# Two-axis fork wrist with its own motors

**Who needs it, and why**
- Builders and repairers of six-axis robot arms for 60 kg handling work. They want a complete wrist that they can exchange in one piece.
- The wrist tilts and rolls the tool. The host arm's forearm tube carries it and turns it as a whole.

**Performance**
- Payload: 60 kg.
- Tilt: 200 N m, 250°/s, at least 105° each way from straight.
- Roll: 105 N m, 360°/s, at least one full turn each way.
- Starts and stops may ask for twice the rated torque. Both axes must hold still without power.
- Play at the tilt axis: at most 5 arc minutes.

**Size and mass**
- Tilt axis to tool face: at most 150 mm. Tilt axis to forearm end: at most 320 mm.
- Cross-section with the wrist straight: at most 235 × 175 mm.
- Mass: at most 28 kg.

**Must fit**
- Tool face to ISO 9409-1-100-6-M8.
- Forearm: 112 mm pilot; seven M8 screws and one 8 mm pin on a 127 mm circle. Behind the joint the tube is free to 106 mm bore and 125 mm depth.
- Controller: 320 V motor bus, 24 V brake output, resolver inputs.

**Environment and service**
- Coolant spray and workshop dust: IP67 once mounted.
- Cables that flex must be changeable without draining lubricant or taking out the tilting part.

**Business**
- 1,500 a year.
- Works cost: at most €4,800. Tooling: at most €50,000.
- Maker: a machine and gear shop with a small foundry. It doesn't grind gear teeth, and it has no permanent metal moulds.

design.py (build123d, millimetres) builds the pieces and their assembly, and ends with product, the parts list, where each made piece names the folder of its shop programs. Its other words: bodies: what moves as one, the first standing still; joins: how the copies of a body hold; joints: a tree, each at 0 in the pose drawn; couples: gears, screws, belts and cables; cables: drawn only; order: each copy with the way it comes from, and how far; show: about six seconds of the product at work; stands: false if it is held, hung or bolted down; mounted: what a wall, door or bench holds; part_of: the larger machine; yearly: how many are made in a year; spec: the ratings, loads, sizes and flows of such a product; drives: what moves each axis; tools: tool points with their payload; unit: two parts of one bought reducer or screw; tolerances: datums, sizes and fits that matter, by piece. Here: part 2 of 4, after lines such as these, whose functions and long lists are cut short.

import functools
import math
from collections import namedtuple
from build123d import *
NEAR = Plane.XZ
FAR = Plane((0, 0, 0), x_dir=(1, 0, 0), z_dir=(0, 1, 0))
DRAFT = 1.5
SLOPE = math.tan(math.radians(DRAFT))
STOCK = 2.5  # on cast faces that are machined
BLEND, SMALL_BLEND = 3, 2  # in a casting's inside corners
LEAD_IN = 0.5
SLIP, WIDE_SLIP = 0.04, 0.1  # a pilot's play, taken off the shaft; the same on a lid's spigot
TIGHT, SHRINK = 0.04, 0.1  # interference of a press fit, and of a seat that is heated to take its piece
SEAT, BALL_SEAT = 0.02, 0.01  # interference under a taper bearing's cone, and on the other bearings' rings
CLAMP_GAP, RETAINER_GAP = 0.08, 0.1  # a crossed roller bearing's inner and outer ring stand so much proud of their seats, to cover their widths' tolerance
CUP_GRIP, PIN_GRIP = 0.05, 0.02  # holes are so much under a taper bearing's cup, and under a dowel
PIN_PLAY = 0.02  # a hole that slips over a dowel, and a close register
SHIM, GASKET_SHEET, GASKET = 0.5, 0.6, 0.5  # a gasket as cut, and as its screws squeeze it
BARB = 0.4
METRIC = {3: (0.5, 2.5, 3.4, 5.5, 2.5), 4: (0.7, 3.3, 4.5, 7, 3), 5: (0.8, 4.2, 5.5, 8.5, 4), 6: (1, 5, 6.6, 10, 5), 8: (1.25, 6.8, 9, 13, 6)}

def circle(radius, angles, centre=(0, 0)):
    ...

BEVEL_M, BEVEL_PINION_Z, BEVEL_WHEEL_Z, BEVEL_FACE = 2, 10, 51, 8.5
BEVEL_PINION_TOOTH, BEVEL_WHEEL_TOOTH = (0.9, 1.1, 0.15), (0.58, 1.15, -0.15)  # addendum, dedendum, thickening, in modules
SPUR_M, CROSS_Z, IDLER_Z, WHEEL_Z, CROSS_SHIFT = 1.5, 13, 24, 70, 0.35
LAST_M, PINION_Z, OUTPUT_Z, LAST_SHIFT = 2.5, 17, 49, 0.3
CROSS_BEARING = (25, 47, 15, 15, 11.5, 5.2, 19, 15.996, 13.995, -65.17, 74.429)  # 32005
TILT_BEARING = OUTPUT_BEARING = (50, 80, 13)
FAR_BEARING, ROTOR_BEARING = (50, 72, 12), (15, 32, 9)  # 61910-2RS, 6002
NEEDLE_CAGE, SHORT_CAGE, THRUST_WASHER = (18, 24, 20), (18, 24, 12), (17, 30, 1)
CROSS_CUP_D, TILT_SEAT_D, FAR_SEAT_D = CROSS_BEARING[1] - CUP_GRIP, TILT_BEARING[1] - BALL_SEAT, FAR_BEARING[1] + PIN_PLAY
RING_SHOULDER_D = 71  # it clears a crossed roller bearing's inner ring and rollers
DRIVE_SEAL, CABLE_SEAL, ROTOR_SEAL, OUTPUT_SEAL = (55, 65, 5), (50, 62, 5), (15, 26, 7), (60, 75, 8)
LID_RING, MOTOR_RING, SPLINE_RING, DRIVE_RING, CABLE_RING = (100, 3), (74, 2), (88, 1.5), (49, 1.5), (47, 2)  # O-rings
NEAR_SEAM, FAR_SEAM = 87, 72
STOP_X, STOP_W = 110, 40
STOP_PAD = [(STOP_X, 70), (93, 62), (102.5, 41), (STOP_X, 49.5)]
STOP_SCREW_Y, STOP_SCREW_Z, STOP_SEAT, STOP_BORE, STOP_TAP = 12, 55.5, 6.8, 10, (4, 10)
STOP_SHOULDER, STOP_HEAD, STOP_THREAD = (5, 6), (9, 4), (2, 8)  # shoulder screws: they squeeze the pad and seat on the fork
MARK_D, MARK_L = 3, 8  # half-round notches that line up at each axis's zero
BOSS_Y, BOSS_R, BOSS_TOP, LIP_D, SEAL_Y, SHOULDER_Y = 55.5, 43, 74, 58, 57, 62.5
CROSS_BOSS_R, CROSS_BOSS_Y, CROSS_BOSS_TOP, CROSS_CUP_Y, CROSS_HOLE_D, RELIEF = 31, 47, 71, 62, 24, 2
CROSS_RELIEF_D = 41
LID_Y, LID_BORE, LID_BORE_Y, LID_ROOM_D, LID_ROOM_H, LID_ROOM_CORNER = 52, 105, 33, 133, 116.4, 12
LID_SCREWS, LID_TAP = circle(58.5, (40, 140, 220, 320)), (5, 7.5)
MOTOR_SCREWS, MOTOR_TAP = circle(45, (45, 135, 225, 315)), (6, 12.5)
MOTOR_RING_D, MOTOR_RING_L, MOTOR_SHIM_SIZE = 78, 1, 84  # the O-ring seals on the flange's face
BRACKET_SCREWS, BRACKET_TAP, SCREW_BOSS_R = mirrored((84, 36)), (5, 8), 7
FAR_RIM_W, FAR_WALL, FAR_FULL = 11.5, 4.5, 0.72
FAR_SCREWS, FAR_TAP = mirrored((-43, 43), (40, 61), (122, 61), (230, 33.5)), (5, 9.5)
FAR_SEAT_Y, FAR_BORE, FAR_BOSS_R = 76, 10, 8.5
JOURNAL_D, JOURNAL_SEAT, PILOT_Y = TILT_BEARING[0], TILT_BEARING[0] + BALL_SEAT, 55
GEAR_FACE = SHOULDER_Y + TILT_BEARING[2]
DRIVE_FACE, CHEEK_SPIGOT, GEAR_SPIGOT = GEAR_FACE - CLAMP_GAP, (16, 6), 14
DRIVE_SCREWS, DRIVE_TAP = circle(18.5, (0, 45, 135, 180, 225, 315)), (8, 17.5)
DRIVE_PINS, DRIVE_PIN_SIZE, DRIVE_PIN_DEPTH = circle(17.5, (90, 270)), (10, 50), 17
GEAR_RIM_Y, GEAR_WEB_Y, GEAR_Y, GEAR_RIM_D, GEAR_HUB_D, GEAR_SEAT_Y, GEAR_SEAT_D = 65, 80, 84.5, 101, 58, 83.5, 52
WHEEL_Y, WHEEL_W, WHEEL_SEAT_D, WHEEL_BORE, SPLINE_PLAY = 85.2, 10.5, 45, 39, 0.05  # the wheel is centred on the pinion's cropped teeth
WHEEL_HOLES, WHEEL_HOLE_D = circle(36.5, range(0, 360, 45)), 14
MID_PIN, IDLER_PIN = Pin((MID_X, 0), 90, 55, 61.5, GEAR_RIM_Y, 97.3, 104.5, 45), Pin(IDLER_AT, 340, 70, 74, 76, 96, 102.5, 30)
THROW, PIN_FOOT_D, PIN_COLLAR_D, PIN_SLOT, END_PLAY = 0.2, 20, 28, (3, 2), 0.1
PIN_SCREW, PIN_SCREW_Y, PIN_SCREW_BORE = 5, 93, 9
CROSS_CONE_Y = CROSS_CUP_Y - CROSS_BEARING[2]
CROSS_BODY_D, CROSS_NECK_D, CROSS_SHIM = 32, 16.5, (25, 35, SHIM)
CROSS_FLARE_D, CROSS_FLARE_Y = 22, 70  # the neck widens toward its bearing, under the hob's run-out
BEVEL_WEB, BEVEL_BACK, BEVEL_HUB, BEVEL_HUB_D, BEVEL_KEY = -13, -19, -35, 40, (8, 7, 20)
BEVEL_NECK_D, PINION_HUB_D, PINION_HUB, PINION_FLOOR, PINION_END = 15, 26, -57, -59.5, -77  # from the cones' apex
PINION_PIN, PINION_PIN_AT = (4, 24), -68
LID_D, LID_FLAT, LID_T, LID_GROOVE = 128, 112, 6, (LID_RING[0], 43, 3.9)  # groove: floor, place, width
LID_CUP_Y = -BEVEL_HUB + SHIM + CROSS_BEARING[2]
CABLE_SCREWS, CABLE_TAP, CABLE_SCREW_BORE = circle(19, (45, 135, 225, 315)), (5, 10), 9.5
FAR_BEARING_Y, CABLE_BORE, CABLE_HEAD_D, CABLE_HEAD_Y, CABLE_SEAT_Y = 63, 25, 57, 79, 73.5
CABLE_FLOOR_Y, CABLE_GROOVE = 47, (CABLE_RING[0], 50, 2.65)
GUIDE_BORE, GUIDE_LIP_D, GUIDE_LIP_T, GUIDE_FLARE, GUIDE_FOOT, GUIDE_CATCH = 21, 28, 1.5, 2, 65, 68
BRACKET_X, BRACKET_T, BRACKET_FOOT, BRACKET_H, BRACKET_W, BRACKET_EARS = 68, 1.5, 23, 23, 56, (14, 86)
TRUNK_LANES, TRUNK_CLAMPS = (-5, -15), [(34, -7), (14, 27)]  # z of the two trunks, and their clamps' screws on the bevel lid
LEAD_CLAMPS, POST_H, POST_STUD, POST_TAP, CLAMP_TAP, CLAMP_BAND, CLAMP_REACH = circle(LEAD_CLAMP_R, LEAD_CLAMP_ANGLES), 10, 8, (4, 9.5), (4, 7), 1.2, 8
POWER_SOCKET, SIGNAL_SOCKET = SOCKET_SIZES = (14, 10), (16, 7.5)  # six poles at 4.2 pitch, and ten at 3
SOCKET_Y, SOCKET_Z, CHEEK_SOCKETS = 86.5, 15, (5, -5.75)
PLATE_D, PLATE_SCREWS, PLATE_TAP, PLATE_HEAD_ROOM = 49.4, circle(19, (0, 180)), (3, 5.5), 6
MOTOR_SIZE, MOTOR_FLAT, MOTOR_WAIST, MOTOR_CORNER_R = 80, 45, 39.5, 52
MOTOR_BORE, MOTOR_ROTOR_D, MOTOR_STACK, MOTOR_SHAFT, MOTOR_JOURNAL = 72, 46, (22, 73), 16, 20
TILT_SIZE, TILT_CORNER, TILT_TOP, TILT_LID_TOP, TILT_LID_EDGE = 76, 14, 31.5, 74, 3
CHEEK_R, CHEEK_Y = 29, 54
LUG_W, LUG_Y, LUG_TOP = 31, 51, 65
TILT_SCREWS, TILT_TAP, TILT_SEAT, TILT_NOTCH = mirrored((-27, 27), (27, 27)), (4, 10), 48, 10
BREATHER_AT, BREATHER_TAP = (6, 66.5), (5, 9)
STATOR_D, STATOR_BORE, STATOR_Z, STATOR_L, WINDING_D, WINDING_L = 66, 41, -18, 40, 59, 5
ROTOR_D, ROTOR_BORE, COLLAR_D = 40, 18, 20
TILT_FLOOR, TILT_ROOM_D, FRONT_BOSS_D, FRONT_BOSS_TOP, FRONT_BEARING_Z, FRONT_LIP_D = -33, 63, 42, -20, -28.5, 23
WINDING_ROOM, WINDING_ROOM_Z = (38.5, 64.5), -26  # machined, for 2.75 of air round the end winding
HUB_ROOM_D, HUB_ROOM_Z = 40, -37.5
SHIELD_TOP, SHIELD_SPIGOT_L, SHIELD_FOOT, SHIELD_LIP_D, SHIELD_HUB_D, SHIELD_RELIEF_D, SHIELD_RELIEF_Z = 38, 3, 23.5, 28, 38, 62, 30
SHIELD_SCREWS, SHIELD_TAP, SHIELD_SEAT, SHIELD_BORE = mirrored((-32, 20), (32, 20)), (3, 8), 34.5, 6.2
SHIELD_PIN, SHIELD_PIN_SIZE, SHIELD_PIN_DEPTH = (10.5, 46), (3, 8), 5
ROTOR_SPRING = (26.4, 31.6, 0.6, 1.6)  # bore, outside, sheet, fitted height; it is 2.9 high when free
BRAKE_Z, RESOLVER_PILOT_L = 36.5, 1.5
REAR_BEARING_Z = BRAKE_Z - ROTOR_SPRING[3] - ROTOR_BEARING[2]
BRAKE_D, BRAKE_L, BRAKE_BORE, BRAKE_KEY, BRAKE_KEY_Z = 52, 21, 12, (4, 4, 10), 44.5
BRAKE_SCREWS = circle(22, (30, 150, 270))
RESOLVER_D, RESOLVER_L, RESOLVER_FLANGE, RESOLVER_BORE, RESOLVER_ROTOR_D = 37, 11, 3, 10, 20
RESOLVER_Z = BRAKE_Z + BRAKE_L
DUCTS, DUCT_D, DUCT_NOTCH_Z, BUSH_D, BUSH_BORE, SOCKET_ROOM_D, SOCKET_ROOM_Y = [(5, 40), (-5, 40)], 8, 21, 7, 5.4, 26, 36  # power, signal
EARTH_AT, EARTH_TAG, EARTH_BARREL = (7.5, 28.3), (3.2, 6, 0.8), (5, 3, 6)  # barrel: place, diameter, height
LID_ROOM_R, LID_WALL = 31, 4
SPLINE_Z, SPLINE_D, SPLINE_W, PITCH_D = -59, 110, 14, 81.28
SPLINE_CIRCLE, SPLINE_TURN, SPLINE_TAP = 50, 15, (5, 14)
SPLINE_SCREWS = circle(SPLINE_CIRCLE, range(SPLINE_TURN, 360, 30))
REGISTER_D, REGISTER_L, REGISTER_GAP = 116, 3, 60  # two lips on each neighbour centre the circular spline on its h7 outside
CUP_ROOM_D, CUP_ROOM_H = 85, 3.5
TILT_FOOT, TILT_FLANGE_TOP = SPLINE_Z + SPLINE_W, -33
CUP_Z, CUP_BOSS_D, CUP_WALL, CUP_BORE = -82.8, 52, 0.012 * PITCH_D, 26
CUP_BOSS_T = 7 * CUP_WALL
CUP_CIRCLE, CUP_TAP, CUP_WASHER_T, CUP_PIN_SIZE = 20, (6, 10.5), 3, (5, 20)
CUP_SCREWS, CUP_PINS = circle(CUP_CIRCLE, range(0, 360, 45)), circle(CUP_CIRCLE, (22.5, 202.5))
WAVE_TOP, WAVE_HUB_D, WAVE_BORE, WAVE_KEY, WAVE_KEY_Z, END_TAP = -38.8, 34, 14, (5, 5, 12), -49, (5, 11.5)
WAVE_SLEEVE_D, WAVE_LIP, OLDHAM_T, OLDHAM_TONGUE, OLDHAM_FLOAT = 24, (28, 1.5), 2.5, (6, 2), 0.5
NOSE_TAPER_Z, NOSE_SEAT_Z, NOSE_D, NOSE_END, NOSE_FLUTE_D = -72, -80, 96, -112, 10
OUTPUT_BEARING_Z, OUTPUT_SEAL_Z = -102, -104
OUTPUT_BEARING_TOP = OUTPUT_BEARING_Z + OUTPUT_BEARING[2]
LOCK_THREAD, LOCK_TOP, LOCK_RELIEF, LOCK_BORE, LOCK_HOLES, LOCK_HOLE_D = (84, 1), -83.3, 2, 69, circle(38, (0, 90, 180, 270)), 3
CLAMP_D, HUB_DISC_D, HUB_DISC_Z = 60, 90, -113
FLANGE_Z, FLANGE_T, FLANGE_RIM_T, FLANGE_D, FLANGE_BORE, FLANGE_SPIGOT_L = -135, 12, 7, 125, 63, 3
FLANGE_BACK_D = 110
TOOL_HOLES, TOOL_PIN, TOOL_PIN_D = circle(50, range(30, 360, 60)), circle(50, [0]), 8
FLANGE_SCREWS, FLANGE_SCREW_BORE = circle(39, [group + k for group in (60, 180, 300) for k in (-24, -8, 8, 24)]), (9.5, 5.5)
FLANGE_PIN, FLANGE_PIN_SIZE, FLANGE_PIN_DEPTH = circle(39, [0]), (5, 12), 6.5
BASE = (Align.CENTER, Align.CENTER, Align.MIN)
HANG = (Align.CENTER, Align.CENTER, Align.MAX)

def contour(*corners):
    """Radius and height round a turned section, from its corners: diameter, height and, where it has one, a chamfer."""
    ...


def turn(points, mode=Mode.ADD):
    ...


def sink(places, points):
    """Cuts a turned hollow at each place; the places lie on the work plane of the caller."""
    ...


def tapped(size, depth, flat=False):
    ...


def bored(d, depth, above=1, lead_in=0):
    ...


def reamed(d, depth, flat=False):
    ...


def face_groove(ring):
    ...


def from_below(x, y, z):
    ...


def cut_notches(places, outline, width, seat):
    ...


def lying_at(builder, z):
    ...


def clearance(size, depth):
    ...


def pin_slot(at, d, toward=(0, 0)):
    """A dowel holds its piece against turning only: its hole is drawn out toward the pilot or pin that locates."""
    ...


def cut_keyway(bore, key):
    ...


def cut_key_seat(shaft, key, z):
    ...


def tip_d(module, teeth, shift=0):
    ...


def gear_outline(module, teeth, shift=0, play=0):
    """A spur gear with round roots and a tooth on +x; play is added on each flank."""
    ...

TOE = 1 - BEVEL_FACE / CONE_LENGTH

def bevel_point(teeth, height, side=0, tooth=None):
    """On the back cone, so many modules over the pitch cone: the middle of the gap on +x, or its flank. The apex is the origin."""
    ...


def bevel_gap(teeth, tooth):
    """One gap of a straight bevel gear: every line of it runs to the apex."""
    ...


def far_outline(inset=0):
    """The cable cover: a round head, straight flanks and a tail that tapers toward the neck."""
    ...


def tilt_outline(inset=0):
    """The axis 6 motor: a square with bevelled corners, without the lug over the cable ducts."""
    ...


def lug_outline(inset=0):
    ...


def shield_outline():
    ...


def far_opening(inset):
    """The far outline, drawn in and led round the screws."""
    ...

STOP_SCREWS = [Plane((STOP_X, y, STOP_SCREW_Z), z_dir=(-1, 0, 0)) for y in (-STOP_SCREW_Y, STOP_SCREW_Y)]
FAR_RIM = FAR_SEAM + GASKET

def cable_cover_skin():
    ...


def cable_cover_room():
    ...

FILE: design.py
def make_cable_cover():
    with BuildPart() as cover:
        add(cable_cover_skin())
        add(cable_cover_room(), mode=Mode.SUBTRACT)
        split(bisect_by=Plane.XY.offset(FAR_RIM), keep=Keep.TOP)
        cut_notches(FAR_SCREWS, far_outline(), FAR_BORE, FAR_SEAT_Y)
        sink([(*p, FAR_SEAT_Y) for p in FAR_SCREWS], clearance(FAR_TAP[0], 10))
    return cover.part


def make_cable_cover_gasket():
    with BuildPart() as gasket:
        with BuildSketch():
            add(far_outline())
            add(far_opening(FAR_RIM_W - 1), mode=Mode.SUBTRACT)
            with Locations(*FAR_SCREWS):
                Circle(METRIC[FAR_TAP[0]][2] / 2, mode=Mode.SUBTRACT)
        extrude(amount=GASKET_SHEET)
    return gasket.part


def bevel_lid_contour():
    floor, place, width = LID_GROOVE
    spigot, top, cup = LID_BORE - WIDE_SLIP, LID_Y + LID_T, CROSS_CUP_D
    face = LID_CUP_Y - CROSS_BEARING[4]
    return contour((0, LID_CUP_Y + RELIEF), (CROSS_RELIEF_D, LID_CUP_Y + RELIEF), (CROSS_RELIEF_D, LID_CUP_Y), (cup, LID_CUP_Y), (cup, face, LEAD_IN), (spigot, face, 1),
                   (spigot, place), (floor, place), (floor, place + width), (spigot, place + width), (spigot, LID_Y), (LID_D, LID_Y), (LID_D, top, LEAD_IN), (0, top))


def make_bevel_lid():
    with BuildPart() as lid:
        turn(bevel_lid_contour())
        Box(2 * LID_D, LID_FLAT, 4 * LID_Y, mode=Mode.INTERSECT)
        sink([(*p, LID_Y + LID_T) for p in LID_SCREWS], clearance(LID_TAP[0], LID_T))
        sink([(*p, LID_Y + LID_T) for p in TRUNK_CLAMPS], tapped(*CLAMP_TAP))
    return lid.part


def make_stop_pad():
    """90 Shore A; the nose of the tilt meets it about a degree past the upward range."""
    with BuildPart() as pad:
        with BuildSketch(NEAR) as side:
            Polygon(*STOP_PAD, align=None)
            fillet(side.vertices().sort_by(Axis.X)[:2], 1.5)
        extrude(amount=STOP_W / 2, both=True)
        seats = [plane.offset(STOP_SEAT) for plane in STOP_SCREWS]
        sink(seats, bored(STOP_BORE, 0, above=20))
        sink(seats, clearance(STOP_SHOULDER[0], STOP_SEAT + 1))
    return pad.part


def make_connector_bracket():
    with BuildPart() as bracket:
        with BuildSketch(Plane.XZ) as side:
            Polygon((0, 0), (BRACKET_FOOT, 0), (BRACKET_FOOT, BRACKET_T), (BRACKET_T, BRACKET_T), (BRACKET_T, BRACKET_H), (0, BRACKET_H), align=None)
            fillet(side.vertices().sort_by_distance((BRACKET_T, BRACKET_T))[0], BRACKET_T)
            fillet(side.vertices().sort_by_distance((0, 0))[0], 2 * BRACKET_T)
        extrude(amount=BRACKET_W / 2, both=True)
        with BuildSketch():
            with Locations((BRACKET_FOOT - BRACKET_EARS[0] / 2, 0)):
                RectangleRounded(*BRACKET_EARS, 3)
        extrude(amount=BRACKET_T)
        sink([(x - BRACKET_X, y, BRACKET_T) for x, y in BRACKET_SCREWS], clearance(BRACKET_TAP[0], 2))
        for side, size in zip((-1, 1), SOCKET_SIZES):
            with Locations((0, side * SOCKET_Z, SOCKET_Y - FAR_SEAM)):
                Box(4 * BRACKET_T, *size, mode=Mode.SUBTRACT)
    return bracket.part


def make_socket_plate():
    """It holds the tilt's two sockets, at the foot of the cable journal."""
    with BuildPart() as plate:
        with BuildSketch():
            Circle(PLATE_D / 2)
            for x, size in zip(CHEEK_SOCKETS, SOCKET_SIZES):
                with Locations((x, 0)):
                    Rectangle(*size[::-1], mode=Mode.SUBTRACT)
            for places, tap in ((CABLE_SCREWS, CABLE_TAP), (PLATE_SCREWS, PLATE_TAP)):
                with Locations(*places):
                    Circle(METRIC[tap[0]][2] / 2, mode=Mode.SUBTRACT)
        extrude(amount=BRACKET_T)
    return plate.part


def motor_flange_outline(size=MOTOR_SIZE):
    with BuildSketch() as outline:
        Rectangle(size, size)
        Circle(MOTOR_CORNER_R, mode=Mode.INTERSECT)
        with Locations(*MOTOR_SCREWS):
            Circle(METRIC[MOTOR_TAP[0]][2] / 2, mode=Mode.SUBTRACT)
    return outline.face()


def make_motor_shim():
    """Its thickness is chosen to set the bevel gears' backlash."""
    with BuildPart() as shim:
        extrude(motor_flange_outline(MOTOR_SHIM_SIZE), amount=SHIM, dir=(0, 0, 1))
        Hole(MOTOR_RING_D / 2)
    return shim.part


# ---------------------------------------------------------------- gears of axis 5

def bevel_pinion_contour():
    heel = bevel_point(BEVEL_PINION_Z, BEVEL_PINION_TOOTH[0])
    back = -BEVEL_M * BEVEL_WHEEL_Z / 2
    front = back + BEVEL_FACE
    tip = lambda z: (2 * heel.X * z / heel.Z, z)
    return contour((0, front), tip(front), tip(back), (BEVEL_NECK_D, back), (BEVEL_NECK_D, PINION_HUB), (PINION_HUB_D, PINION_HUB),
                   (PINION_HUB_D, PINION_END, LEAD_IN), (MOTOR_SHAFT, PINION_END, LEAD_IN), (MOTOR_SHAFT, PINION_FLOOR), (0, PINION_FLOOR))


def make_bevel_pinion():
    with BuildPart() as pinion:
        turn(bevel_pinion_contour())
        with BuildPart(mode=Mode.PRIVATE) as gap:
            add(bevel_gap(BEVEL_PINION_Z, BEVEL_PINION_TOOTH))
            split(bisect_by=Plane.XY.offset(-BEVEL_M * BEVEL_WHEEL_Z / 2 - 0.1), keep=Keep.TOP)
        with PolarLocations(0, BEVEL_PINION_Z):
            add(gap.part, mode=Mode.SUBTRACT)
        with Locations((0, 0, PINION_PIN_AT)):
            Cylinder(PINION_PIN[0] / 2, 2 * PINION_HUB_D, rotation=(0, 90, 0), mode=Mode.SUBTRACT)
    return pinion.part


def bevel_wheel_contour():
    heel = bevel_point(BEVEL_WHEEL_Z, BEVEL_WHEEL_TOOTH[0])
    toe, bore = heel * TOE, CROSS_BEARING[0]
    return contour((bore, BEVEL_WEB, LEAD_IN), (2 * toe.X, BEVEL_WEB), (2 * toe.X, toe.Z), (2 * heel.X, heel.Z), (2 * heel.X, BEVEL_BACK, LEAD_IN),
                   (BEVEL_HUB_D, BEVEL_BACK, 2), (BEVEL_HUB_D, BEVEL_HUB, 2), (bore, BEVEL_HUB, LEAD_IN))


def make_bevel_wheel():
    with BuildPart() as wheel:
        turn(bevel_wheel_contour())
        with PolarLocations(0, BEVEL_WHEEL_Z):
            add(bevel_gap(BEVEL_WHEEL_Z, BEVEL_WHEEL_TOOTH), mode=Mode.SUBTRACT)
        cut_keyway(CROSS_BEARING[0], BEVEL_KEY)
    return wheel.part


def add_teeth(module, teeth, low, high, shift=0):
    extrude(Plane.XY.offset(low) * gear_outline(module, teeth, shift), amount=high - low, dir=(0, 0, 1))


CROSS_SHOULDER = CROSS_CONE_Y - SHIM
BEVEL_KEY_Z = (BEVEL_WEB + BEVEL_HUB) / 2


def cross_shaft_contour(blank=False):
    seat, hub, end = CROSS_BEARING[0] + SEAT, CROSS_BEARING[0] + TIGHT, -LID_CUP_Y + 0.5
    teeth = tip_d(SPUR_M, CROSS_Z, CROSS_SHIFT) if blank else CROSS_NECK_D - 1
    return contour((0, end), (seat, end, LEAD_IN), (seat, BEVEL_HUB + 0.5), (hub, BEVEL_HUB + 1), (hub, BEVEL_WEB), (CROSS_BODY_D, BEVEL_WEB, LEAD_IN),
                   (CROSS_BODY_D, CROSS_SHOULDER, LEAD_IN), (seat, CROSS_SHOULDER), (seat, CROSS_CUP_Y, 0.3), (CROSS_FLARE_D, CROSS_CUP_Y), (CROSS_NECK_D, CROSS_FLARE_Y),
                   (CROSS_NECK_D, IDLER_PIN.low), (teeth, IDLER_PIN.low), (teeth, IDLER_PIN.high), (0, IDLER_PIN.high))


def make_cross_shaft():
    with BuildPart() as shaft:
        turn(cross_shaft_contour())
        add_teeth(SPUR_M, CROSS_Z, IDLER_PIN.low, IDLER_PIN.high, CROSS_SHIFT)
        cut_key_seat(CROSS_BEARING[0], BEVEL_KEY, BEVEL_KEY_Z)
    return shaft.part


RACE_D, RACE_BORE = NEEDLE_CAGE[0] - 0.01, NEEDLE_CAGE[1]  # the needles run on the pin and in the gear
PIN_TOP_D = THRUST_WASHER[0] - SLIP


def pin_contour(pin, race):
    foot, top, low, high, hole = pin.floor + 0.5, pin.roof - 0.5, pin.low - END_PLAY, pin.high + END_PLAY, METRIC[PIN_SCREW][2]
    return contour((hole, foot), (PIN_FOOT_D - PIN_PLAY, foot, LEAD_IN), (PIN_FOOT_D - PIN_PLAY, pin.seat), (PIN_COLLAR_D, pin.seat, 0.3), (PIN_COLLAR_D, low, 0.3), (race, low), (race, high),
                   (PIN_TOP_D, high), (PIN_TOP_D, top, LEAD_IN), (PIN_SCREW_BORE, top), (PIN_SCREW_BORE, PIN_SCREW_Y), (hole, PIN_SCREW_Y))


def eccentric_pin(pin):
    """The raceway lies off the foot. A blade in the slot turns the pin until its gear runs just free; the screw then clamps the collar."""
    with BuildPart() as axle:
        turn(pin_contour(pin, PIN_TOP_D - 1))
        with BuildSketch(Plane.XY.offset(pin.low - END_PLAY)):
            with Locations((-THROW, 0)):
                Circle(RACE_D / 2)
            Circle(PIN_SCREW_BORE / 2 + 1, mode=Mode.SUBTRACT)
        extrude(amount=pin.high - pin.low + 2 * END_PLAY)
        with Locations((0, 0, pin.roof - 0.5)):
            Box(PIN_FOOT_D, *PIN_SLOT, align=HANG, mode=Mode.SUBTRACT)
    return axle.part


def make_intermediate_pin():
    return eccentric_pin(MID_PIN)


def make_idler_pin():
    return eccentric_pin(IDLER_PIN)


def gear_blank(bore, outside, low, high):
    return contour((bore, low, LEAD_IN), (outside, low), (outside, high), (bore, high, LEAD_IN))


def make_idler():
    with BuildPart() as idler:
        add_teeth(SPUR_M, IDLER_Z, IDLER_PIN.low, IDLER_PIN.high)
        turn(gear_blank(RACE_BORE, 2 * tip_d(SPUR_M, IDLER_Z), IDLER_PIN.low, IDLER_PIN.high), Mode.INTERSECT)
    return idler.part


def intermediate_shaft_contour(outside):
    return contour((RACE_BORE, MID_PIN.low, LEAD_IN), (outside, MID_PIN.low), (outside, WHEEL_Y), (WHEEL_SEAT_D, WHEEL_Y), (WHEEL_SEAT_D, MID_PIN.high, LEAD_IN), (RACE_BORE, MID_PIN.high, LEAD_IN))


def make_intermediate_shaft():
    """A hollow pinion; its teeth run on, cropped, as the spline for the wheel."""
    with BuildPart() as shaft:
        add_teeth(LAST_M, PINION_Z, MID_PIN.low, MID_PIN.high, LAST_SHIFT)
        turn(intermediate_shaft_contour(2 * WHEEL_SEAT_D), Mode.INTERSECT)
    return shaft.part


def wheel_spline():
    with BuildSketch() as spline:
        add(gear_outline(LAST_M, PINION_Z, LAST_SHIFT, SPLINE_PLAY))
        Circle((WHEEL_SEAT_D + SLIP) / 2, mode=Mode.INTERSECT)
        Circle(WHEEL_BORE / 2)
    return spline.face()


def make_intermediate_wheel():
    """Retaining compound fills the spline's play."""
    with BuildPart() as wheel:
        add_teeth(SPUR_M, WHEEL_Z, 0, WHEEL_W)
        extrude(wheel_spline(), amount=WHEEL_W, dir=(0, 0, 1), mode=Mode.SUBTRACT)
        sink([(*p, WHEEL_W) for p in WHEEL_HOLES], bored(WHEEL_HOLE_D, WHEEL_W))
    return wheel.part


def output_gear_contour(outside):
    return contour((GEAR_SPIGOT, GEAR_SEAT_Y), (GEAR_SPIGOT, GEAR_FACE, LEAD_IN), (GEAR_HUB_D, GEAR_FACE), (GEAR_HUB_D, GEAR_WEB_Y), (GEAR_RIM_D, GEAR_WEB_Y), (GEAR_RIM_D, GEAR_RIM_Y, LEAD_IN),
                   (outside, GEAR_RIM_Y), (outside, GEAR_Y), (GEAR_SEAT_D, GEAR_Y), (GEAR_SEAT_D, GEAR_SEAT_Y))


DRIVE_PIN_HOLE = DRIVE_PIN_SIZE[0] - PIN_GRIP  # tight in the gear, the journal and the tilt housing


def make_output_gear():
    with BuildPart() as gear:
        turn(output_gear_contour(GEAR_RIM_D + 8))
        with BuildSketch(Plane.XY.offset(GEAR_RIM_Y)):
            add(gear_outline(LAST_M, OUTPUT_Z, -LAST_SHIFT))
            Circle(GEAR_RIM_D / 2 + 2, mode=Mode.SUBTRACT)
        extrude(amount=GEAR_Y - GEAR_RIM_Y)
        sink([(*p, GEAR_SEAT_Y) for p in DRIVE_SCREWS], clearance(DRIVE_TAP[0], GEAR_SEAT_Y - GEAR_FACE))
        sink([(*p, GEAR_SEAT_Y) for p in DRIVE_PINS], bored(DRIVE_PIN_HOLE, GEAR_SEAT_Y - GEAR_FACE))
    return gear.part


DRIVE_FOOT, DRIVE_TOP = CHEEK_Y - CHEEK_SPIGOT[1], GEAR_SEAT_Y - 0.5


def drive_journal_contour():
    inner, outer, track = CHEEK_SPIGOT[0] - SLIP, GEAR_SPIGOT - SLIP, DRIVE_SEAL[0]
    return contour((0, DRIVE_FOOT), (inner, DRIVE_FOOT, LEAD_IN), (inner, CHEEK_Y), (track, CHEEK_Y, LEAD_IN), (track, SHOULDER_Y, 0.3), (JOURNAL_SEAT, SHOULDER_Y), (JOURNAL_SEAT, DRIVE_FACE, LEAD_IN),
                   (outer, DRIVE_FACE), (outer, DRIVE_TOP, LEAD_IN), (0, DRIVE_TOP))


def make_drive_journal():
    with BuildPart() as journal:
        turn(drive_journal_contour())
        sink([(*p, DRIVE_FACE) for p in DRIVE_SCREWS], clearance(DRIVE_TAP[0], DRIVE_FACE - CHEEK_Y))
        sink([(*p, DRIVE_FACE) for p in DRIVE_PINS], bored(DRIVE_PIN_HOLE, DRIVE_FACE - CHEEK_Y))
    return journal.part


CABLE_FOOT, CABLE_SHOULDER = CABLE_FLOOR_Y + BRACKET_T, FAR_BEARING_Y + FAR_BEARING[2]


def cable_journal_contour():
    floor, place, width = CABLE_GROOVE
    pilot, catch = JOURNAL_D - SLIP, CABLE_BORE + 4 * BARB
    return contour((catch, CABLE_FOOT, LEAD_IN), (pilot, CABLE_FOOT, LEAD_IN), (pilot, place), (floor, place), (floor, place + width), (pilot, place + width), (pilot, PILOT_Y), (JOURNAL_SEAT, PILOT_Y + 0.5),
                   (JOURNAL_SEAT, CABLE_SHOULDER), (CABLE_HEAD_D, CABLE_SHOULDER, 0.3), (CABLE_HEAD_D, CABLE_HEAD_Y, LEAD_IN), (CABLE_BORE, CABLE_HEAD_Y, LEAD_IN), (CABLE_BORE, GUIDE_CATCH + 0.2),
                   (catch, GUIDE_CATCH + 0.2))


def make_cable_journal():
    with BuildPart() as journal:
        turn(cable_journal_contour())
        sink([(*p, CABLE_SEAT_Y) for p in CABLE_SCREWS], bored(CABLE_SCREW_BORE, 0, above=10))
        sink([(*p, CABLE_SEAT_Y) for p in CABLE_SCREWS], clearance(CABLE_TAP[0], CABLE_SEAT_Y - CABLE_FOOT))
        sink([(*p, CABLE_HEAD_Y) for p in PLATE_SCREWS], bored(PLATE_HEAD_ROOM, CABLE_HEAD_Y - CABLE_FOOT))
    return journal.part


def cable_guide_contour():
    """Its barb snaps behind a step in the journal's bore."""
    top, outside = CABLE_HEAD_Y + GUIDE_LIP_T, CABLE_BORE - WIDE_SLIP
    return contour((GUIDE_BORE, GUIDE_FOOT, LEAD_IN), (outside - 1, GUIDE_FOOT), (CABLE_BORE + 2 * BARB, GUIDE_CATCH - 0.5), (CABLE_BORE + 2 * BARB, GUIDE_CATCH), (outside, GUIDE_CATCH),
                   (outside, CABLE_HEAD_Y), (GUIDE_LIP_D, CABLE_HEAD_Y), (GUIDE_LIP_D, top, 0.4), (GUIDE_BORE, top, GUIDE_FLARE))


def make_cable_guide():
    with BuildPart() as guide:
        turn(cable_guide_contour())
    return guide.part


# ---------------------------------------------------------------- tilt

TILT_RIM = TILT_FOOT - REGISTER_L


@functools.cache
def tilt_skin():
    """The tilt housing as cast, drawn upward from its flange, before the bore is cored."""
    foot, top = TILT_RIM - STOCK, TILT_TOP + STOCK
    with BuildPart() as tilt:
        for outline in (tilt_outline(), lug_outline()):
            extrude(Plane.XY.offset(TILT_TOP) * outline, amount=TILT_FLANGE_TOP - TILT_TOP - 1, dir=(0, 0, 1), taper=-DRAFT)
            extrude(Plane.XY.offset(TILT_TOP) * outline, amount=STOCK, dir=(0, 0, 1), taper=DRAFT)
        with Locations((0, 0, foot)):
            Cone(REGISTER_D / 2, REGISTER_D / 2 - SLOPE * (TILT_FLANGE_TOP - foot), TILT_FLANGE_TOP - foot, align=BASE)
        with BuildPart(mode=Mode.PRIVATE) as cheeks:
            with BuildSketch(Plane.XZ):
                with BuildLine():
                    crown = CenterArc((0, 0), CHEEK_R, 3, 174)
                    Polyline(crown @ 1, (-CHEEK_R - 2.5, foot), (CHEEK_R + 2.5, foot), crown @ 0)
                make_face()
            extrude(amount=2 * CHEEK_Y, both=True)
            with BuildSketch(Plane.XY.offset(foot)):
                RectangleRounded(2 * CHEEK_R + 8, 2 * (CHEEK_Y + STOCK + 2), 6)
            extrude(amount=top - foot, taper=DRAFT, mode=Mode.INTERSECT)
        add(cheeks.part)
        fillet([e for e in tilt.edges(Select.NEW) if e.center().Z > TILT_FLANGE_TOP + 1], BLEND)
        fillet(lying_at(tilt, TILT_FLANGE_TOP).sort_by(SortBy.LENGTH)[:-2], BLEND)
    return tilt.part


def tilt_core_contour(below=1, above=1):
    """The cored bore: the motor's room, the hub of the front bearing and the hollow round it."""
    foot, top = TILT_RIM - STOCK - below, TILT_TOP + STOCK + above
    return contour((0, foot), (FRONT_LIP_D - 3, foot), (FRONT_LIP_D - 3, FRONT_BOSS_TOP), (FRONT_BOSS_D, FRONT_BOSS_TOP, 1), (FRONT_BOSS_D + 2, TILT_FLOOR, 2),
                   (TILT_ROOM_D - 2, TILT_FLOOR, 2), (TILT_ROOM_D - 2, top), (0, top))


STATOR_SEAT, FRONT_SEAT, ROTOR_SEAL_TOP = STATOR_D - SHRINK, ROTOR_BEARING[1] - BALL_SEAT, HUB_ROOM_Z + ROTOR_SEAL[2]


def cut_spline_seat(face):
    """The face that the circular spline lies on, between its two lips, with the O-ring's groove."""
    sink([face.offset(REGISTER_L)], bored(SPLINE_D, REGISTER_L, lead_in=LEAD_IN))
    sink([face], face_groove(SPLINE_RING))
    with Locations(face):
        Box(REGISTER_GAP, 2 * REGISTER_D, 2 * REGISTER_L, align=BASE, mode=Mode.SUBTRACT)

def make_tilt_housing():
    with BuildPart() as tilt:
        add(tilt_skin())
        turn(tilt_core_contour(), Mode.SUBTRACT)
        with Locations((0, 0, TILT_RIM)):
            Box(2 * SPLINE_D, 2 * CHEEK_Y, TILT_TOP - TILT_RIM, align=BASE, mode=Mode.INTERSECT)
        cut_spline_seat(Plane((0, 0, TILT_FOOT), x_dir=(1, 0, 0), z_dir=(0, 0, -1)))
        sink([(0, 0, TILT_TOP)], bored(STATOR_SEAT, TILT_TOP - STATOR_Z, lead_in=LEAD_IN))
        turn(contour((WINDING_ROOM[0], STATOR_Z), (WINDING_ROOM[1], STATOR_Z), (WINDING_ROOM[1], WINDING_ROOM_Z), (WINDING_ROOM[0], WINDING_ROOM_Z)), Mode.SUBTRACT)
        sink([(0, 0, FRONT_BOSS_TOP)], bored(FRONT_SEAT, FRONT_BOSS_TOP - FRONT_BEARING_Z, lead_in=LEAD_IN))
        turn(contour((0, FRONT_BEARING_Z), (FRONT_LIP_D, FRONT_BEARING_Z), (FRONT_LIP_D, ROTOR_SEAL_TOP), (ROTOR_SEAL[1], ROTOR_SEAL_TOP), (ROTOR_SEAL[1], HUB_ROOM_Z, LEAD_IN),
                     (HUB_ROOM_D, HUB_ROOM_Z), (HUB_ROOM_D, TILT_FOOT + CUP_ROOM_H), (CUP_ROOM_D, TILT_FOOT + CUP_ROOM_H), (CUP_ROOM_D, TILT_FOOT), (0, TILT_FOOT)), Mode.SUBTRACT)
        sink([from_below(*p, TILT_FOOT) for p in SPLINE_SCREWS], tapped(*SPLINE_TAP))
        sink([(*p, TILT_TOP) for p in TILT_SCREWS], tapped(*TILT_TAP))
        sink([(*p, TILT_TOP) for p in SHIELD_SCREWS], tapped(*SHIELD_TAP))
        sink([(*SHIELD_PIN, TILT_TOP)], reamed(SHIELD_PIN_SIZE[0] - PIN_GRIP, SHIELD_PIN_DEPTH))
        sink([(*p, TILT_TOP) for p in DUCTS], bored(DUCT_D, TILT_TOP))
        with Locations(*[(*p, DUCT_NOTCH_Z) for p in DUCTS]):
            Box(DUCT_D, STATOR_D / 4, TILT_TOP, align=(Align.CENTER, Align.MAX, Align.MIN), mode=Mode.SUBTRACT)
        with Locations(NEAR.offset(CHEEK_Y)):
            sink([(0, 0)], bored(CHEEK_SPIGOT[0], CHEEK_SPIGOT[1] + 0.5, lead_in=LEAD_IN))
            sink([(0, 0)], face_groove(DRIVE_RING))
            sink(DRIVE_SCREWS, tapped(*DRIVE_TAP, flat=True))
            sink(DRIVE_PINS, reamed(DRIVE_PIN_HOLE, DRIVE_PIN_DEPTH + 0.5, flat=True))
        sink([FAR.offset(CHEEK_Y)], bored(JOURNAL_D, CHEEK_Y - CABLE_FLOOR_Y, lead_in=2 * LEAD_IN))
        with Locations(FAR.offset(CABLE_FLOOR_Y)):
            sink(CABLE_SCREWS, tapped(*CABLE_TAP))
            sink(PLATE_SCREWS, tapped(*PLATE_TAP))
            sink([(0, 0)], bored(SOCKET_ROOM_D, CABLE_FLOOR_Y - SOCKET_ROOM_Y))
    return tilt.part


SHIELD_BLANK_D, SHIELD_T, SHIELD_TIP = 110, SHIELD_TOP - TILT_TOP, TILT_TOP - SHIELD_SPIGOT_L


def end_shield_contour():
    """The rear bearing slides in it, under a wave spring; a recess centres the brake."""
    seat, spigot, brake, floor = ROTOR_BEARING[1] + PIN_PLAY, STATOR_SEAT - SLIP, BRAKE_D + PIN_PLAY, REAR_BEARING_Z - 0.4
    return contour((brake, SHIELD_TOP, 0.3), (brake, BRAKE_Z), (seat, BRAKE_Z, 0.3), (seat, floor), (SHIELD_LIP_D, floor), (SHIELD_LIP_D, SHIELD_FOOT), (SHIELD_HUB_D, SHIELD_FOOT, LEAD_IN),
                   (SHIELD_HUB_D, SHIELD_TIP), (spigot, SHIELD_TIP, 0.3), (spigot, TILT_TOP), (SHIELD_BLANK_D, TILT_TOP), (SHIELD_BLANK_D, SHIELD_TOP))


def make_end_shield():
    """It lies on the tilt housing metal to metal, with anaerobic flange sealant, under four screws of its own."""
    with BuildPart() as shield:
        turn(end_shield_contour())
        turn(contour((SHIELD_HUB_D, SHIELD_TIP), (SHIELD_RELIEF_D, SHIELD_TIP), (SHIELD_RELIEF_D, SHIELD_RELIEF_Z), (SHIELD_HUB_D, SHIELD_RELIEF_Z)), Mode.SUBTRACT)
        extrude(shield_outline(), amount=2 * SHIELD_TOP, dir=(0, 0, 1), mode=Mode.INTERSECT)
        sink([(*p, SHIELD_SEAT) for p in SHIELD_SCREWS], bored(SHIELD_BORE, 0, above=SHIELD_T))
        with Locations((0, 0, SHIELD_TOP)):
            sink(TILT_SCREWS, clearance(TILT_TAP[0], SHIELD_T))
            sink(SHIELD_SCREWS, clearance(SHIELD_TAP[0], SHIELD_T))
            sink([SHIELD_PIN], bored(SHIELD_PIN_SIZE[0] + WIDE_SLIP, SHIELD_T))
            sink([*BRAKE_SCREWS, EARTH_AT], bored(3, SHIELD_TOP - SHIELD_RELIEF_Z))
            sink(DUCTS, bored(BUSH_D, SHIELD_T))
    return shield.part


def lid_opening():
    with BuildSketch() as opening:
        Circle(STATOR_D / 2 + 0.2)
        add(lug_outline(LID_WALL - 0.5))
    return opening.face()


def make_motor_gasket():
    """It lies under the motor lid."""
    with BuildPart() as gasket:
        with BuildSketch():
            add(shield_outline())
            add(lid_opening(), mode=Mode.SUBTRACT)
            with Locations(*TILT_SCREWS):
                Circle(METRIC[TILT_TAP[0]][2] / 2, mode=Mode.SUBTRACT)
        extrude(amount=GASKET_SHEET)
    return gasket.part


LID_RIM = SHIELD_TOP + GASKET
BREATHER_PLANE = Plane((TILT_SIZE / 2 - 1.2, *BREATHER_AT), x_dir=(0, 1, 0), z_dir=(1, 0, 0))


def humps(shapes, edge, blend=0):
    """The motor lid's outside, or its room: one drafted hump over the motor and one over the ducts."""
    rim = LID_RIM - STOCK
    with BuildPart() as lid:
        for outline, top in shapes:
            with BuildPart(mode=Mode.PRIVATE) as hump:
                extrude(Plane.XY.offset(rim) * outline, amount=top - rim, dir=(0, 0, 1), taper=DRAFT)
                fillet(hump.edges().group_by(Axis.Z)[-1], edge)
            add(hump.part)
        if blend:
            fillet([e for e in lid.edges(Select.NEW) if e.bounding_box().size.Z > 0.01 or e.center().Z > rim + 1], blend)
    return lid.part


def motor_lid_skin():
    return humps([(tilt_outline(), TILT_LID_TOP), (lug_outline(), LUG_TOP)], TILT_LID_EDGE, BLEND)


def motor_lid_room():
    return humps([(Face(Wire.make_circle(LID_ROOM_R)), TILT_LID_TOP - LID_WALL), (lug_outline(LID_WALL), LUG_TOP - LID_WALL)], TILT_LID_EDGE - 0.5)


def make_motor_lid():
    with BuildPart() as lid:
        add(motor_lid_skin())
        add(motor_lid_room(), mode=Mode.SUBTRACT)
        split(bisect_by=Plane.XY.offset(LID_RIM), keep=Keep.TOP)
        cut_notches(TILT_SCREWS, tilt_outline(), TILT_NOTCH, TILT_SEAT)
        sink([(*p, TILT_SEAT) for p in TILT_SCREWS], clearance(TILT_TAP[0], TILT_SEAT - SHIELD_TOP))
        sink([BREATHER_PLANE], bored(TILT_NOTCH, 0, above=3))
        sink([BREATHER_PLANE], bored(BREATHER_TAP[0], BREATHER_TAP[1]))
    return lid.part


ROTOR_SHAFT_END, ROTOR_SHAFT_TOP = SPLINE_Z + 0.5, RESOLVER_Z + RESOLVER_L
FRONT_SHOULDER = FRONT_BEARING_Z + ROTOR_BEARING[2]


def rotor_shaft_contour():
    seat, core, target = ROTOR_BEARING[0] + BALL_SEAT, ROTOR_BORE + TIGHT, RESOLVER_BORE - SLIP
    return contour((0, ROTOR_SHAFT_END), (WAVE_BORE, ROTOR_SHAFT_END, LEAD_IN), (WAVE_BORE, WAVE_TOP), (seat, WAVE_TOP, 0.2), (seat, FRONT_SHOULDER), (COLLAR_D, FRONT_SHOULDER), (COLLAR_D, STATOR_Z),
                   (core, STATOR_Z), (core, REAR_BEARING_Z, LEAD_IN), (seat, REAR_BEARING_Z), (seat, BRAKE_Z + 1, LEAD_IN), (BRAKE_BORE, BRAKE_Z + 1), (BRAKE_BORE, RESOLVER_Z + 1, 0.3),
                   (target, RESOLVER_Z + 1), (target, ROTOR_SHAFT_TOP, LEAD_IN), (0, ROTOR_SHAFT_TOP))


def make_rotor_shaft():
    with BuildPart() as shaft:
        turn(rotor_shaft_contour())
        sink([from_below(0, 0, ROTOR_SHAFT_END)], tapped(*END_TAP))
        cut_key_seat(WAVE_BORE, WAVE_KEY, WAVE_KEY_Z)
        cut_key_seat(BRAKE_BORE, BRAKE_KEY, BRAKE_KEY_Z)
    return shaft.part


def output_housing_contour(thread_d=LOCK_THREAD[0]):
    seat, relief = OUTPUT_BEARING[1], OUTPUT_BEARING_TOP + LOCK_RELIEF
    rim = SPLINE_Z + REGISTER_L
    return contour((CUP_ROOM_D, SPLINE_Z), (SPLINE_D, SPLINE_Z), (SPLINE_D, rim, LEAD_IN), (REGISTER_D, rim, LEAD_IN), (REGISTER_D, NOSE_TAPER_Z), (SPLINE_D, NOSE_SEAT_Z), (NOSE_D, NOSE_SEAT_Z),
                   (NOSE_D, NOSE_END, 1), (OUTPUT_SEAL[1], NOSE_END, LEAD_IN), (OUTPUT_SEAL[1], OUTPUT_SEAL_Z), (RING_SHOULDER_D, OUTPUT_SEAL_Z), (RING_SHOULDER_D, OUTPUT_BEARING_Z),
                   (seat, OUTPUT_BEARING_Z), (seat, OUTPUT_BEARING_TOP - 0.2, 0.3), (LOCK_THREAD[0] + 0.6, OUTPUT_BEARING_TOP - 0.2), (LOCK_THREAD[0] + 0.6, relief), (thread_d, relief),
                   (thread_d, LOCK_TOP + 2 - (CUP_ROOM_D - thread_d) / 2), (CUP_ROOM_D, LOCK_TOP + 2))


def make_output_housing():
    with BuildPart() as housing:
        turn(output_housing_contour())
        Box(2 * REGISTER_D, 2 * CHEEK_Y, -2 * NOSE_END, mode=Mode.INTERSECT)
        cut_spline_seat(Plane.XY.offset(SPLINE_Z))
        seats = [from_below(*p, NOSE_SEAT_Z) for p in SPLINE_SCREWS]
        sink(seats, bored(NOSE_FLUTE_D, 0, above=NOSE_SEAT_Z - NOSE_END))
        sink(seats, clearance(SPLINE_TAP[0], SPLINE_Z - NOSE_SEAT_Z))
        sink([(0, CHEEK_Y, SPLINE_Z)], bored(MARK_D, SPLINE_Z - NOSE_SEAT_Z))
        sink([from_below(0, NOSE_D / 2, NOSE_END)], bored(MARK_D, MARK_L))
    return housing.part


def lock_ring_contour():
    nose, step = OUTPUT_BEARING[1] - 0.5, OUTPUT_BEARING_TOP + LOCK_RELIEF - 0.5
    return contour((LOCK_BORE, LOCK_TOP), (LOCK_THREAD[0], LOCK_TOP, 0.6), (LOCK_THREAD[0], step, 0.6), (nose, step), (nose, OUTPUT_BEARING_TOP), (LOCK_BORE, OUTPUT_BEARING_TOP))


LOCK_HOLE_DEPTH = 3


def make_lock_ring():
    with BuildPart() as ring:
        turn(lock_ring_contour())
        sink([(*p, LOCK_TOP) for p in LOCK_HOLES], bored(LOCK_HOLE_D, LOCK_HOLE_DEPTH))
    return ring.part


HUB_TOP, HUB_FACE = OUTPUT_BEARING_TOP - CLAMP_GAP, FLANGE_Z + FLANGE_T
# The flexspline's eight screws hold 224 N m by friction in grease. Two spring pins back them with 350 N m, and stay tight in holes that lie a little off each other.
CUP_PIN_TOP = CUP_Z + CUP_BOSS_T - 0.2
CUP_PIN_Z = CUP_PIN_TOP - CUP_PIN_SIZE[1]


def output_hub_contour():
    seat, land, pilot, spigot = OUTPUT_BEARING[0] + BALL_SEAT, OUTPUT_SEAL[0], CUP_BORE - SLIP, FLANGE_BORE - SLIP
    tip, end = CUP_Z + CUP_BOSS_T - 1, HUB_FACE - FLANGE_SPIGOT_L
    return contour((0, end), (spigot, end, LEAD_IN), (spigot, HUB_FACE), (HUB_DISC_D, HUB_FACE, LEAD_IN), (HUB_DISC_D, HUB_DISC_Z, LEAD_IN), (land, HUB_DISC_Z), (land, OUTPUT_BEARING_Z, 1),
                   (seat, OUTPUT_BEARING_Z), (seat, HUB_TOP, LEAD_IN), (pilot, HUB_TOP), (pilot, tip, LEAD_IN), (0, tip))


def make_output_hub():
    with BuildPart() as hub:
        turn(output_hub_contour())
        sink([(*p, HUB_TOP) for p in CUP_SCREWS], tapped(*CUP_TAP))
        sink([(*p, HUB_TOP) for p in CUP_PINS], reamed(CUP_PIN_SIZE[0], HUB_TOP - CUP_PIN_Z))
        sink([(0, HUB_DISC_D / 2, HUB_DISC_Z)], bored(MARK_D, HUB_DISC_Z - HUB_FACE))
        sink([(*p, HUB_DISC_Z) for p in FLANGE_SCREWS], bored(5, HUB_DISC_Z - HUB_FACE, above=0.1))
        sink([from_below(*p, HUB_FACE) for p in FLANGE_PIN], reamed(FLANGE_PIN_SIZE[0] - PIN_GRIP, FLANGE_PIN_DEPTH))
    return hub.part


def clamp_plate_contour():
    """Its rim clamps the bearing's inner ring, and falls away from the flexspline's diaphragm; two spring pins pass through it."""
    return contour((CUP_BORE, OUTPUT_BEARING_TOP, LEAD_IN), (CLAMP_D, OUTPUT_BEARING_TOP, 0.3), (CLAMP_D, CUP_Z - 2), (CUP_BOSS_D, CUP_Z), (CUP_BORE, CUP_Z))


def make_clamp_plate():
    with BuildPart() as plate:
        turn(clamp_plate_contour())
        sink([(*p, CUP_Z) for p in CUP_SCREWS], clearance(CUP_TAP[0], CUP_Z - OUTPUT_BEARING_TOP))
        sink([(*p, CUP_Z) for p in CUP_PINS], bored(CUP_PIN_SIZE[0], CUP_Z - OUTPUT_BEARING_TOP))
    return plate.part


def make_washer_ring():
    with BuildPart() as ring:
        Cylinder(CUP_BOSS_D / 2, CUP_WASHER_T, align=BASE)
        Hole(CUP_BORE / 2)
        with Locations(*CUP_SCREWS):
            Hole(METRIC[CUP_TAP[0]][2] / 2)
    return ring.part


def tool_flange_contour():
    """Its back falls away to the rim, which clears the fork while pad or buffer stop the tilt."""
    return contour((FLANGE_BORE, FLANGE_Z, LEAD_IN), (FLANGE_D, FLANGE_Z, LEAD_IN), (FLANGE_D, FLANGE_Z + FLANGE_RIM_T), (FLANGE_BACK_D, HUB_FACE), (FLANGE_BORE, HUB_FACE, LEAD_IN))


def make_tool_flange():
    """ISO 9409-1-100-6-M8."""
    with BuildPart() as flange:
        turn(tool_flange_contour())
        with Locations(Plane((0, 0, FLANGE_Z), x_dir=(1, 0, 0), z_dir=(0, 0, -1))):
            sink(TOOL_HOLES, bored(8, FLANGE_T))
            sink(TOOL_PIN, bored(TOOL_PIN_D, FLANGE_T))
            sink(FLANGE_SCREWS, bored(*FLANGE_SCREW_BORE))
            sink(FLANGE_SCREWS, clearance(5, FLANGE_T))
        sink([(0, FLANGE_D / 2, HUB_FACE)], bored(MARK_D, FLANGE_T))
        extrude(Plane.XY.offset(HUB_FACE) * pin_slot(FLANGE_PIN[0], FLANGE_PIN_SIZE[0]), amount=-FLANGE_PIN_DEPTH, mode=Mode.SUBTRACT)
    return flange.part


# ---------------------------------------------------------------- bought parts

@functools.cache
def make_cap_screw(size, length):
    """ISO 4762."""
    _, _, _, head, key = METRIC[size]
    with BuildPart() as screw:
        turn(contour((0, -length), (size, -length, min(0.12 * size, 0.6)), (size, 0), (head, 0), (head, size, 0.1 * size), (0, size)))
        with BuildSketch(Plane.XY.offset(size)):
            RegularPolygon(key / 2, 6, major_radius=False)
        extrude(amount=-0.55 * size, mode=Mode.SUBTRACT)
    return screw.part


def make_countersunk_screw(size, length):
    """ISO 10642; the top of its head lies on z = 0."""
    head = 2.24 * size
    with BuildPart() as screw:
        turn(contour((0, -length), (size, -length, 0.1 * size), (size, (size - head) / 2), (head, 0), (0, 0)))
        with BuildSketch():
            RegularPolygon(0.3125 * size, 6, major_radius=False)
        extrude(amount=-0.44 * size, mode=Mode.SUBTRACT)
    return screw.part


def make_wave_spring():
    """Three waves, at their fitted height."""
    bore, outside, sheet, height = ROTOR_SPRING
    angles, wave = range(0, 360, 10), (height - sheet) / 2
    rims = [Edge.make_spline([(*p, wave * (1 + math.cos(math.radians(3 * a)))) for p, a in zip(circle(d / 2, angles), angles)], periodic=True) for d in (bore, outside)]
    with BuildPart() as spring:
        extrude(Face.make_surface_from_curves(*rims), amount=sheet, dir=(0, 0, 1))
    return spring.part


def make_ring(bore, outside, width):
    with BuildPart() as ring:
        Cylinder(outside / 2, width, align=BASE)
        Hole(bore / 2)
    return ring.part


def make_dowel(d, length):
    with BuildPart() as pin:
        turn(contour((0, 0), (d, 0, LEAD_IN), (d, length, LEAD_IN), (0, length)))
    return pin.part


def make_o_ring(bore, cord):
    with BuildPart() as ring:
        Torus((bore + cord) / 2, cord / 2)
    return ring.part


def make_key(width, height, length):
    """DIN 6885 A."""
    with BuildPart() as key:
        with BuildSketch():
            SlotOverall(length, width)
        extrude(amount=height)
    return key.part


def make_spring_pin(d, length):
    """ISO 8752, as its hole squeezes it; free, it is 0.4 bigger."""
    with BuildPart() as pin:
        turn(contour((0.6 * d, 0), (d, 0, 0.4), (d, -length, 0.4), (0.6 * d, -length)))
        Box(0.12 * d, d, length, align=(Align.CENTER, Align.MAX, Align.MAX), mode=Mode.SUBTRACT)
    return pin.part


def make_shoulder_screw():
    """The shoulder's end lies on z = 0."""
    (d, length), (head, height), (neck, reach), size = STOP_SHOULDER, STOP_HEAD, STOP_THREAD, STOP_TAP[0]
    with BuildPart() as screw:
        turn(contour((0, -reach), (size, -reach, 0.4), (size, -neck), (size - 1, -neck), (size - 1, 0), (d, 0, 0.15), (d, length), (head, length), (head, length + height, 0.4), (0, length + height)))
        with BuildSketch(Plane.XY.offset(length + height)):
            RegularPolygon(1.25, 6, major_radius=False)
        extrude(amount=-height / 2, mode=Mode.SUBTRACT)
    return screw.part


def make_shaft_seal(shaft, outside, width):
    """DIN 3760; the air side lies on z = 0."""
    room = (outside - shaft) / 2
    case = [(0.93, 0), (1, 0.1), (1, 0.9), (0.93, 1), (0.76, 1), (0.72, 0.95), (0.72, 0.28)]
    lip = [(0.3, 0.28), (0.25, 0.42), (0.3, 0.56), (0.4, 0.62), (0.4, 0.74), (0.3, 0.95), (0.23, 0.95), (0, 0.72), (0.205, 0.28), (0.22, 0)]
    with BuildPart() as seal:
        turn([(shaft / 2 + a * room, b * width) for a, b in case] + [(shaft / 2 + a * width, b * width) for a, b in lip])
    return seal.part


def make_taper_cup(bearing):
    """The outer ring; its back lies on z = 0."""
    _, outside, _, _, width, _, _, angle, _, apex, _ = bearing
    race = lambda z: (0.08 + 2 * (z - apex) * math.tan(math.radians(angle)), z)
    with BuildPart() as cup:
        turn(contour(race(0), (outside, 0, 0.4), (outside, width), race(width)))
    return cup.part


def make_taper_cone(bearing):
    """The inner ring with its rollers."""
    bore, _, back, width, _, roller, count, angle, lean, apex, slant = bearing
    taper, length = math.radians(angle - lean), 0.62 * width
    low, high = back - 0.87 * width, back - 0.19 * width
    race = lambda z, rib=0: (2 * ((z - apex) * math.tan(math.radians(lean) - taper) + 0.1 + rib * roller), z)
    with BuildPart() as cone:
        turn(contour((bore, back - width), (race(low, 0.12)[0], back - width), race(low, 0.12), race(low), race(high), race(high, 0.35), (race(high, 0.35)[0], back), (bore, back, 0.4)))
        with Locations(*[Rot(0, 0, 360 * k / count) * Pos(0, 0, apex) * Rot(0, lean, 0) * Pos(0, 0, slant) for k in range(count)]):
            Cone((slant - length / 2) * math.tan(taper), (slant + length / 2) * math.tan(taper), length)
    return cone.part


def make_needle_cage(bore, outside, width):
    needle = (outside - bore) / 2
    with BuildPart() as cage:
        turn(contour((bore + 0.6 * needle, 0.1), (outside - 0.5 * needle, 0.1), (outside - 0.5 * needle, width - 0.1), (bore + 0.6 * needle, width - 0.1)))
        with Locations((0, 0, width / 2)):
            with PolarLocations((bore + needle) / 2, 14):
                Cylinder(needle / 2 - 0.01, width - needle)
    return cage.part


def make_ball_ring(bearing, inner):
    """The row of balls is drawn as one ridge on the inner ring, and the seals as part of the outer ring."""
    bore, outside, width = bearing
    parting, mid = round(bore + 0.32 * (outside - bore), 1), width / 2
    row = lambda d: [(d, mid - 2), (d + 3, mid - 0.5), (d + 3, mid + 0.5), (d, mid + 2)]
    with BuildPart() as ring:
        if inner:
            turn(contour((bore, 0), (parting, 0), *row(parting), (parting, width), (bore, width)))
        else:
            turn(contour((parting + 0.5, width - 0.3), (outside - 5, width - 0.3), (outside - 5, width), (outside, width, 0.3), (outside, 0, 0.3), (outside - 5, 0), (outside - 5, 0.3),
                         (parting + 0.5, 0.3), *row(parting + 0.5)))
    return ring.part


def make_crossed_roller_ring(inner):
    """The row of rollers is drawn as one ridge on the inner ring."""
    bore, outside, width = OUTPUT_BEARING
    pitch, ridge, mid = 64.3, 3.5, width / 2
    with BuildPart() as ring:
        if inner:
            turn(contour((bore, 0, 0.6), (pitch - 0.5, 0), (pitch - 0.5, mid - ridge), (pitch, mid - ridge), (pitch + 2 * ridge, mid), (pitch, mid + ridge), (pitch - 0.5, mid + ridge), (pitch - 0.5, width), (bore, width, 0.6)))
        else:
            turn(contour((pitch + 0.5, 0), (outside, 0, 0.6), (outside, width, 0.6), (pitch + 0.5, width), (pitch + 0.5, mid + ridge), (pitch + 0.5 + 2 * ridge, mid), (pitch + 0.5, mid - ridge)))
    return ring.part


def make_circular_spline():
    """The reducer's parts count from this ring's face on the cup's side. Their fine teeth are drawn as smooth faces."""
    with BuildPart() as ring:
        Cylinder(SPLINE_D / 2, SPLINE_W, align=BASE)
        chamfer(ring.edges().filter_by(GeomType.CIRCLE), 0.01 * SPLINE_D)
        Hole(0.501 * PITCH_D)
        with PolarLocations(SPLINE_CIRCLE, len(SPLINE_SCREWS)):
            Hole(METRIC[SPLINE_TAP[0]][2] / 2)
    return ring.part


def make_flexspline():
    """Its boss is ordered with these screw and pin holes."""
    r, t, low, boss = 0.4965 * PITCH_D, CUP_WALL, CUP_Z - SPLINE_Z, CUP_BOSS_D / 2
    with BuildPart() as cup:
        turn([(0, low), (boss, low), (boss, low + t / 2), (r - 4 * t, low + t / 2), (r - t / 2, low + 4 * t), (r - t / 2, -t), (r, 0), (r, SPLINE_W), (r - 1.5 * t, SPLINE_W),
              (r - 1.5 * t, low + 4.5 * t), (r - 4.5 * t, low + 1.5 * t), (boss, low + 1.5 * t), (boss, low + CUP_BOSS_T), (0, low + CUP_BOSS_T)])
        Hole(CUP_BORE / 2)
        with Locations(*CUP_SCREWS):
            Hole(METRIC[CUP_TAP[0]][2] / 2)
        with Locations(*CUP_PINS):
            Hole(CUP_PIN_SIZE[0] / 2)
    return cup.part


OLDHAM_Z = SPLINE_W - 0.3


def make_wave_generator():
    """The plug with its bearing. It floats on its hub, and finds the circular spline's centre by itself."""
    ball, balls = 0.07 * PITCH_D, 0.41 * PITCH_D
    with BuildPart() as plug:
        Cylinder(0.475 * PITCH_D, OLDHAM_Z, align=BASE)
        with BuildSketch(Plane.XY.offset(SPLINE_W)):
            Circle(balls + 0.4 * ball)
            Circle(balls - 0.4 * ball, mode=Mode.SUBTRACT)
        extrude(amount=-SPLINE_W / 2, mode=Mode.SUBTRACT)
        with Locations((0, 0, SPLINE_W / 2)):
            with PolarLocations(balls, 23):
                Sphere(ball / 2)
        Hole(WAVE_SLEEVE_D / 2 + OLDHAM_FLOAT)
        Cylinder(WAVE_LIP[0] / 2 + OLDHAM_FLOAT, WAVE_LIP[1], align=BASE, mode=Mode.SUBTRACT)
        with BuildSketch(Plane.XY.offset(OLDHAM_Z)):
            Rectangle(OLDHAM_TONGUE[0] + PIN_PLAY, WAVE_HUB_D + 4 * OLDHAM_FLOAT)
        extrude(amount=-OLDHAM_TONGUE[1], mode=Mode.SUBTRACT)
    return plug.part


def make_wave_coupling():
    """An Oldham ring: one pair of tongues drives the plug, and the hub drives the other."""
    with BuildPart() as ring:
        with Locations((0, 0, OLDHAM_Z)):
            Cylinder(WAVE_HUB_D / 2, OLDHAM_T, align=BASE)
            Box(OLDHAM_TONGUE[0], WAVE_HUB_D - 1, OLDHAM_TONGUE[1], align=HANG)
            Box(WAVE_HUB_D - 1, OLDHAM_TONGUE[0], OLDHAM_T + OLDHAM_TONGUE[1], align=BASE)
        Hole(WAVE_SLEEVE_D / 2 + OLDHAM_FLOAT)
    return ring.part


def make_wave_hub():
    (lip, lip_t), collar, top = WAVE_LIP, OLDHAM_Z + OLDHAM_T, WAVE_TOP - SPLINE_Z
    with BuildPart() as hub:
        turn(contour((WAVE_SLEEVE_D, collar), (WAVE_HUB_D, collar), (WAVE_HUB_D, top), (WAVE_SLEEVE_D, top)))
        with Locations((0, 0, collar)):
            Box(WAVE_HUB_D, OLDHAM_TONGUE[0] + PIN_PLAY, OLDHAM_TONGUE[1], align=BASE, mode=Mode.SUBTRACT)
        turn(contour((WAVE_BORE, 0), (lip, 0), (lip, lip_t), (WAVE_SLEEVE_D, lip_t), (WAVE_SLEEVE_D, top), (WAVE_BORE, top)))
        cut_keyway(WAVE_BORE, WAVE_KEY)
    return hub.part


def stator_contour(outside, bore, low, high, winding, overhang):
    return contour((bore, low), (bore + 3, low), (bore + 3, low - overhang, 1.5), (winding, low - overhang, 1.5), (winding, low), (outside, low), (outside, high),
                   (winding, high), (winding, high + overhang, 1.5), (bore + 3, high + overhang, 1.5), (bore + 3, high), (bore, high))


def make_stator():
    with BuildPart() as stator:
        turn(stator_contour(STATOR_D, STATOR_BORE, STATOR_Z, STATOR_Z + STATOR_L, WINDING_D, WINDING_L))
    return stator.part
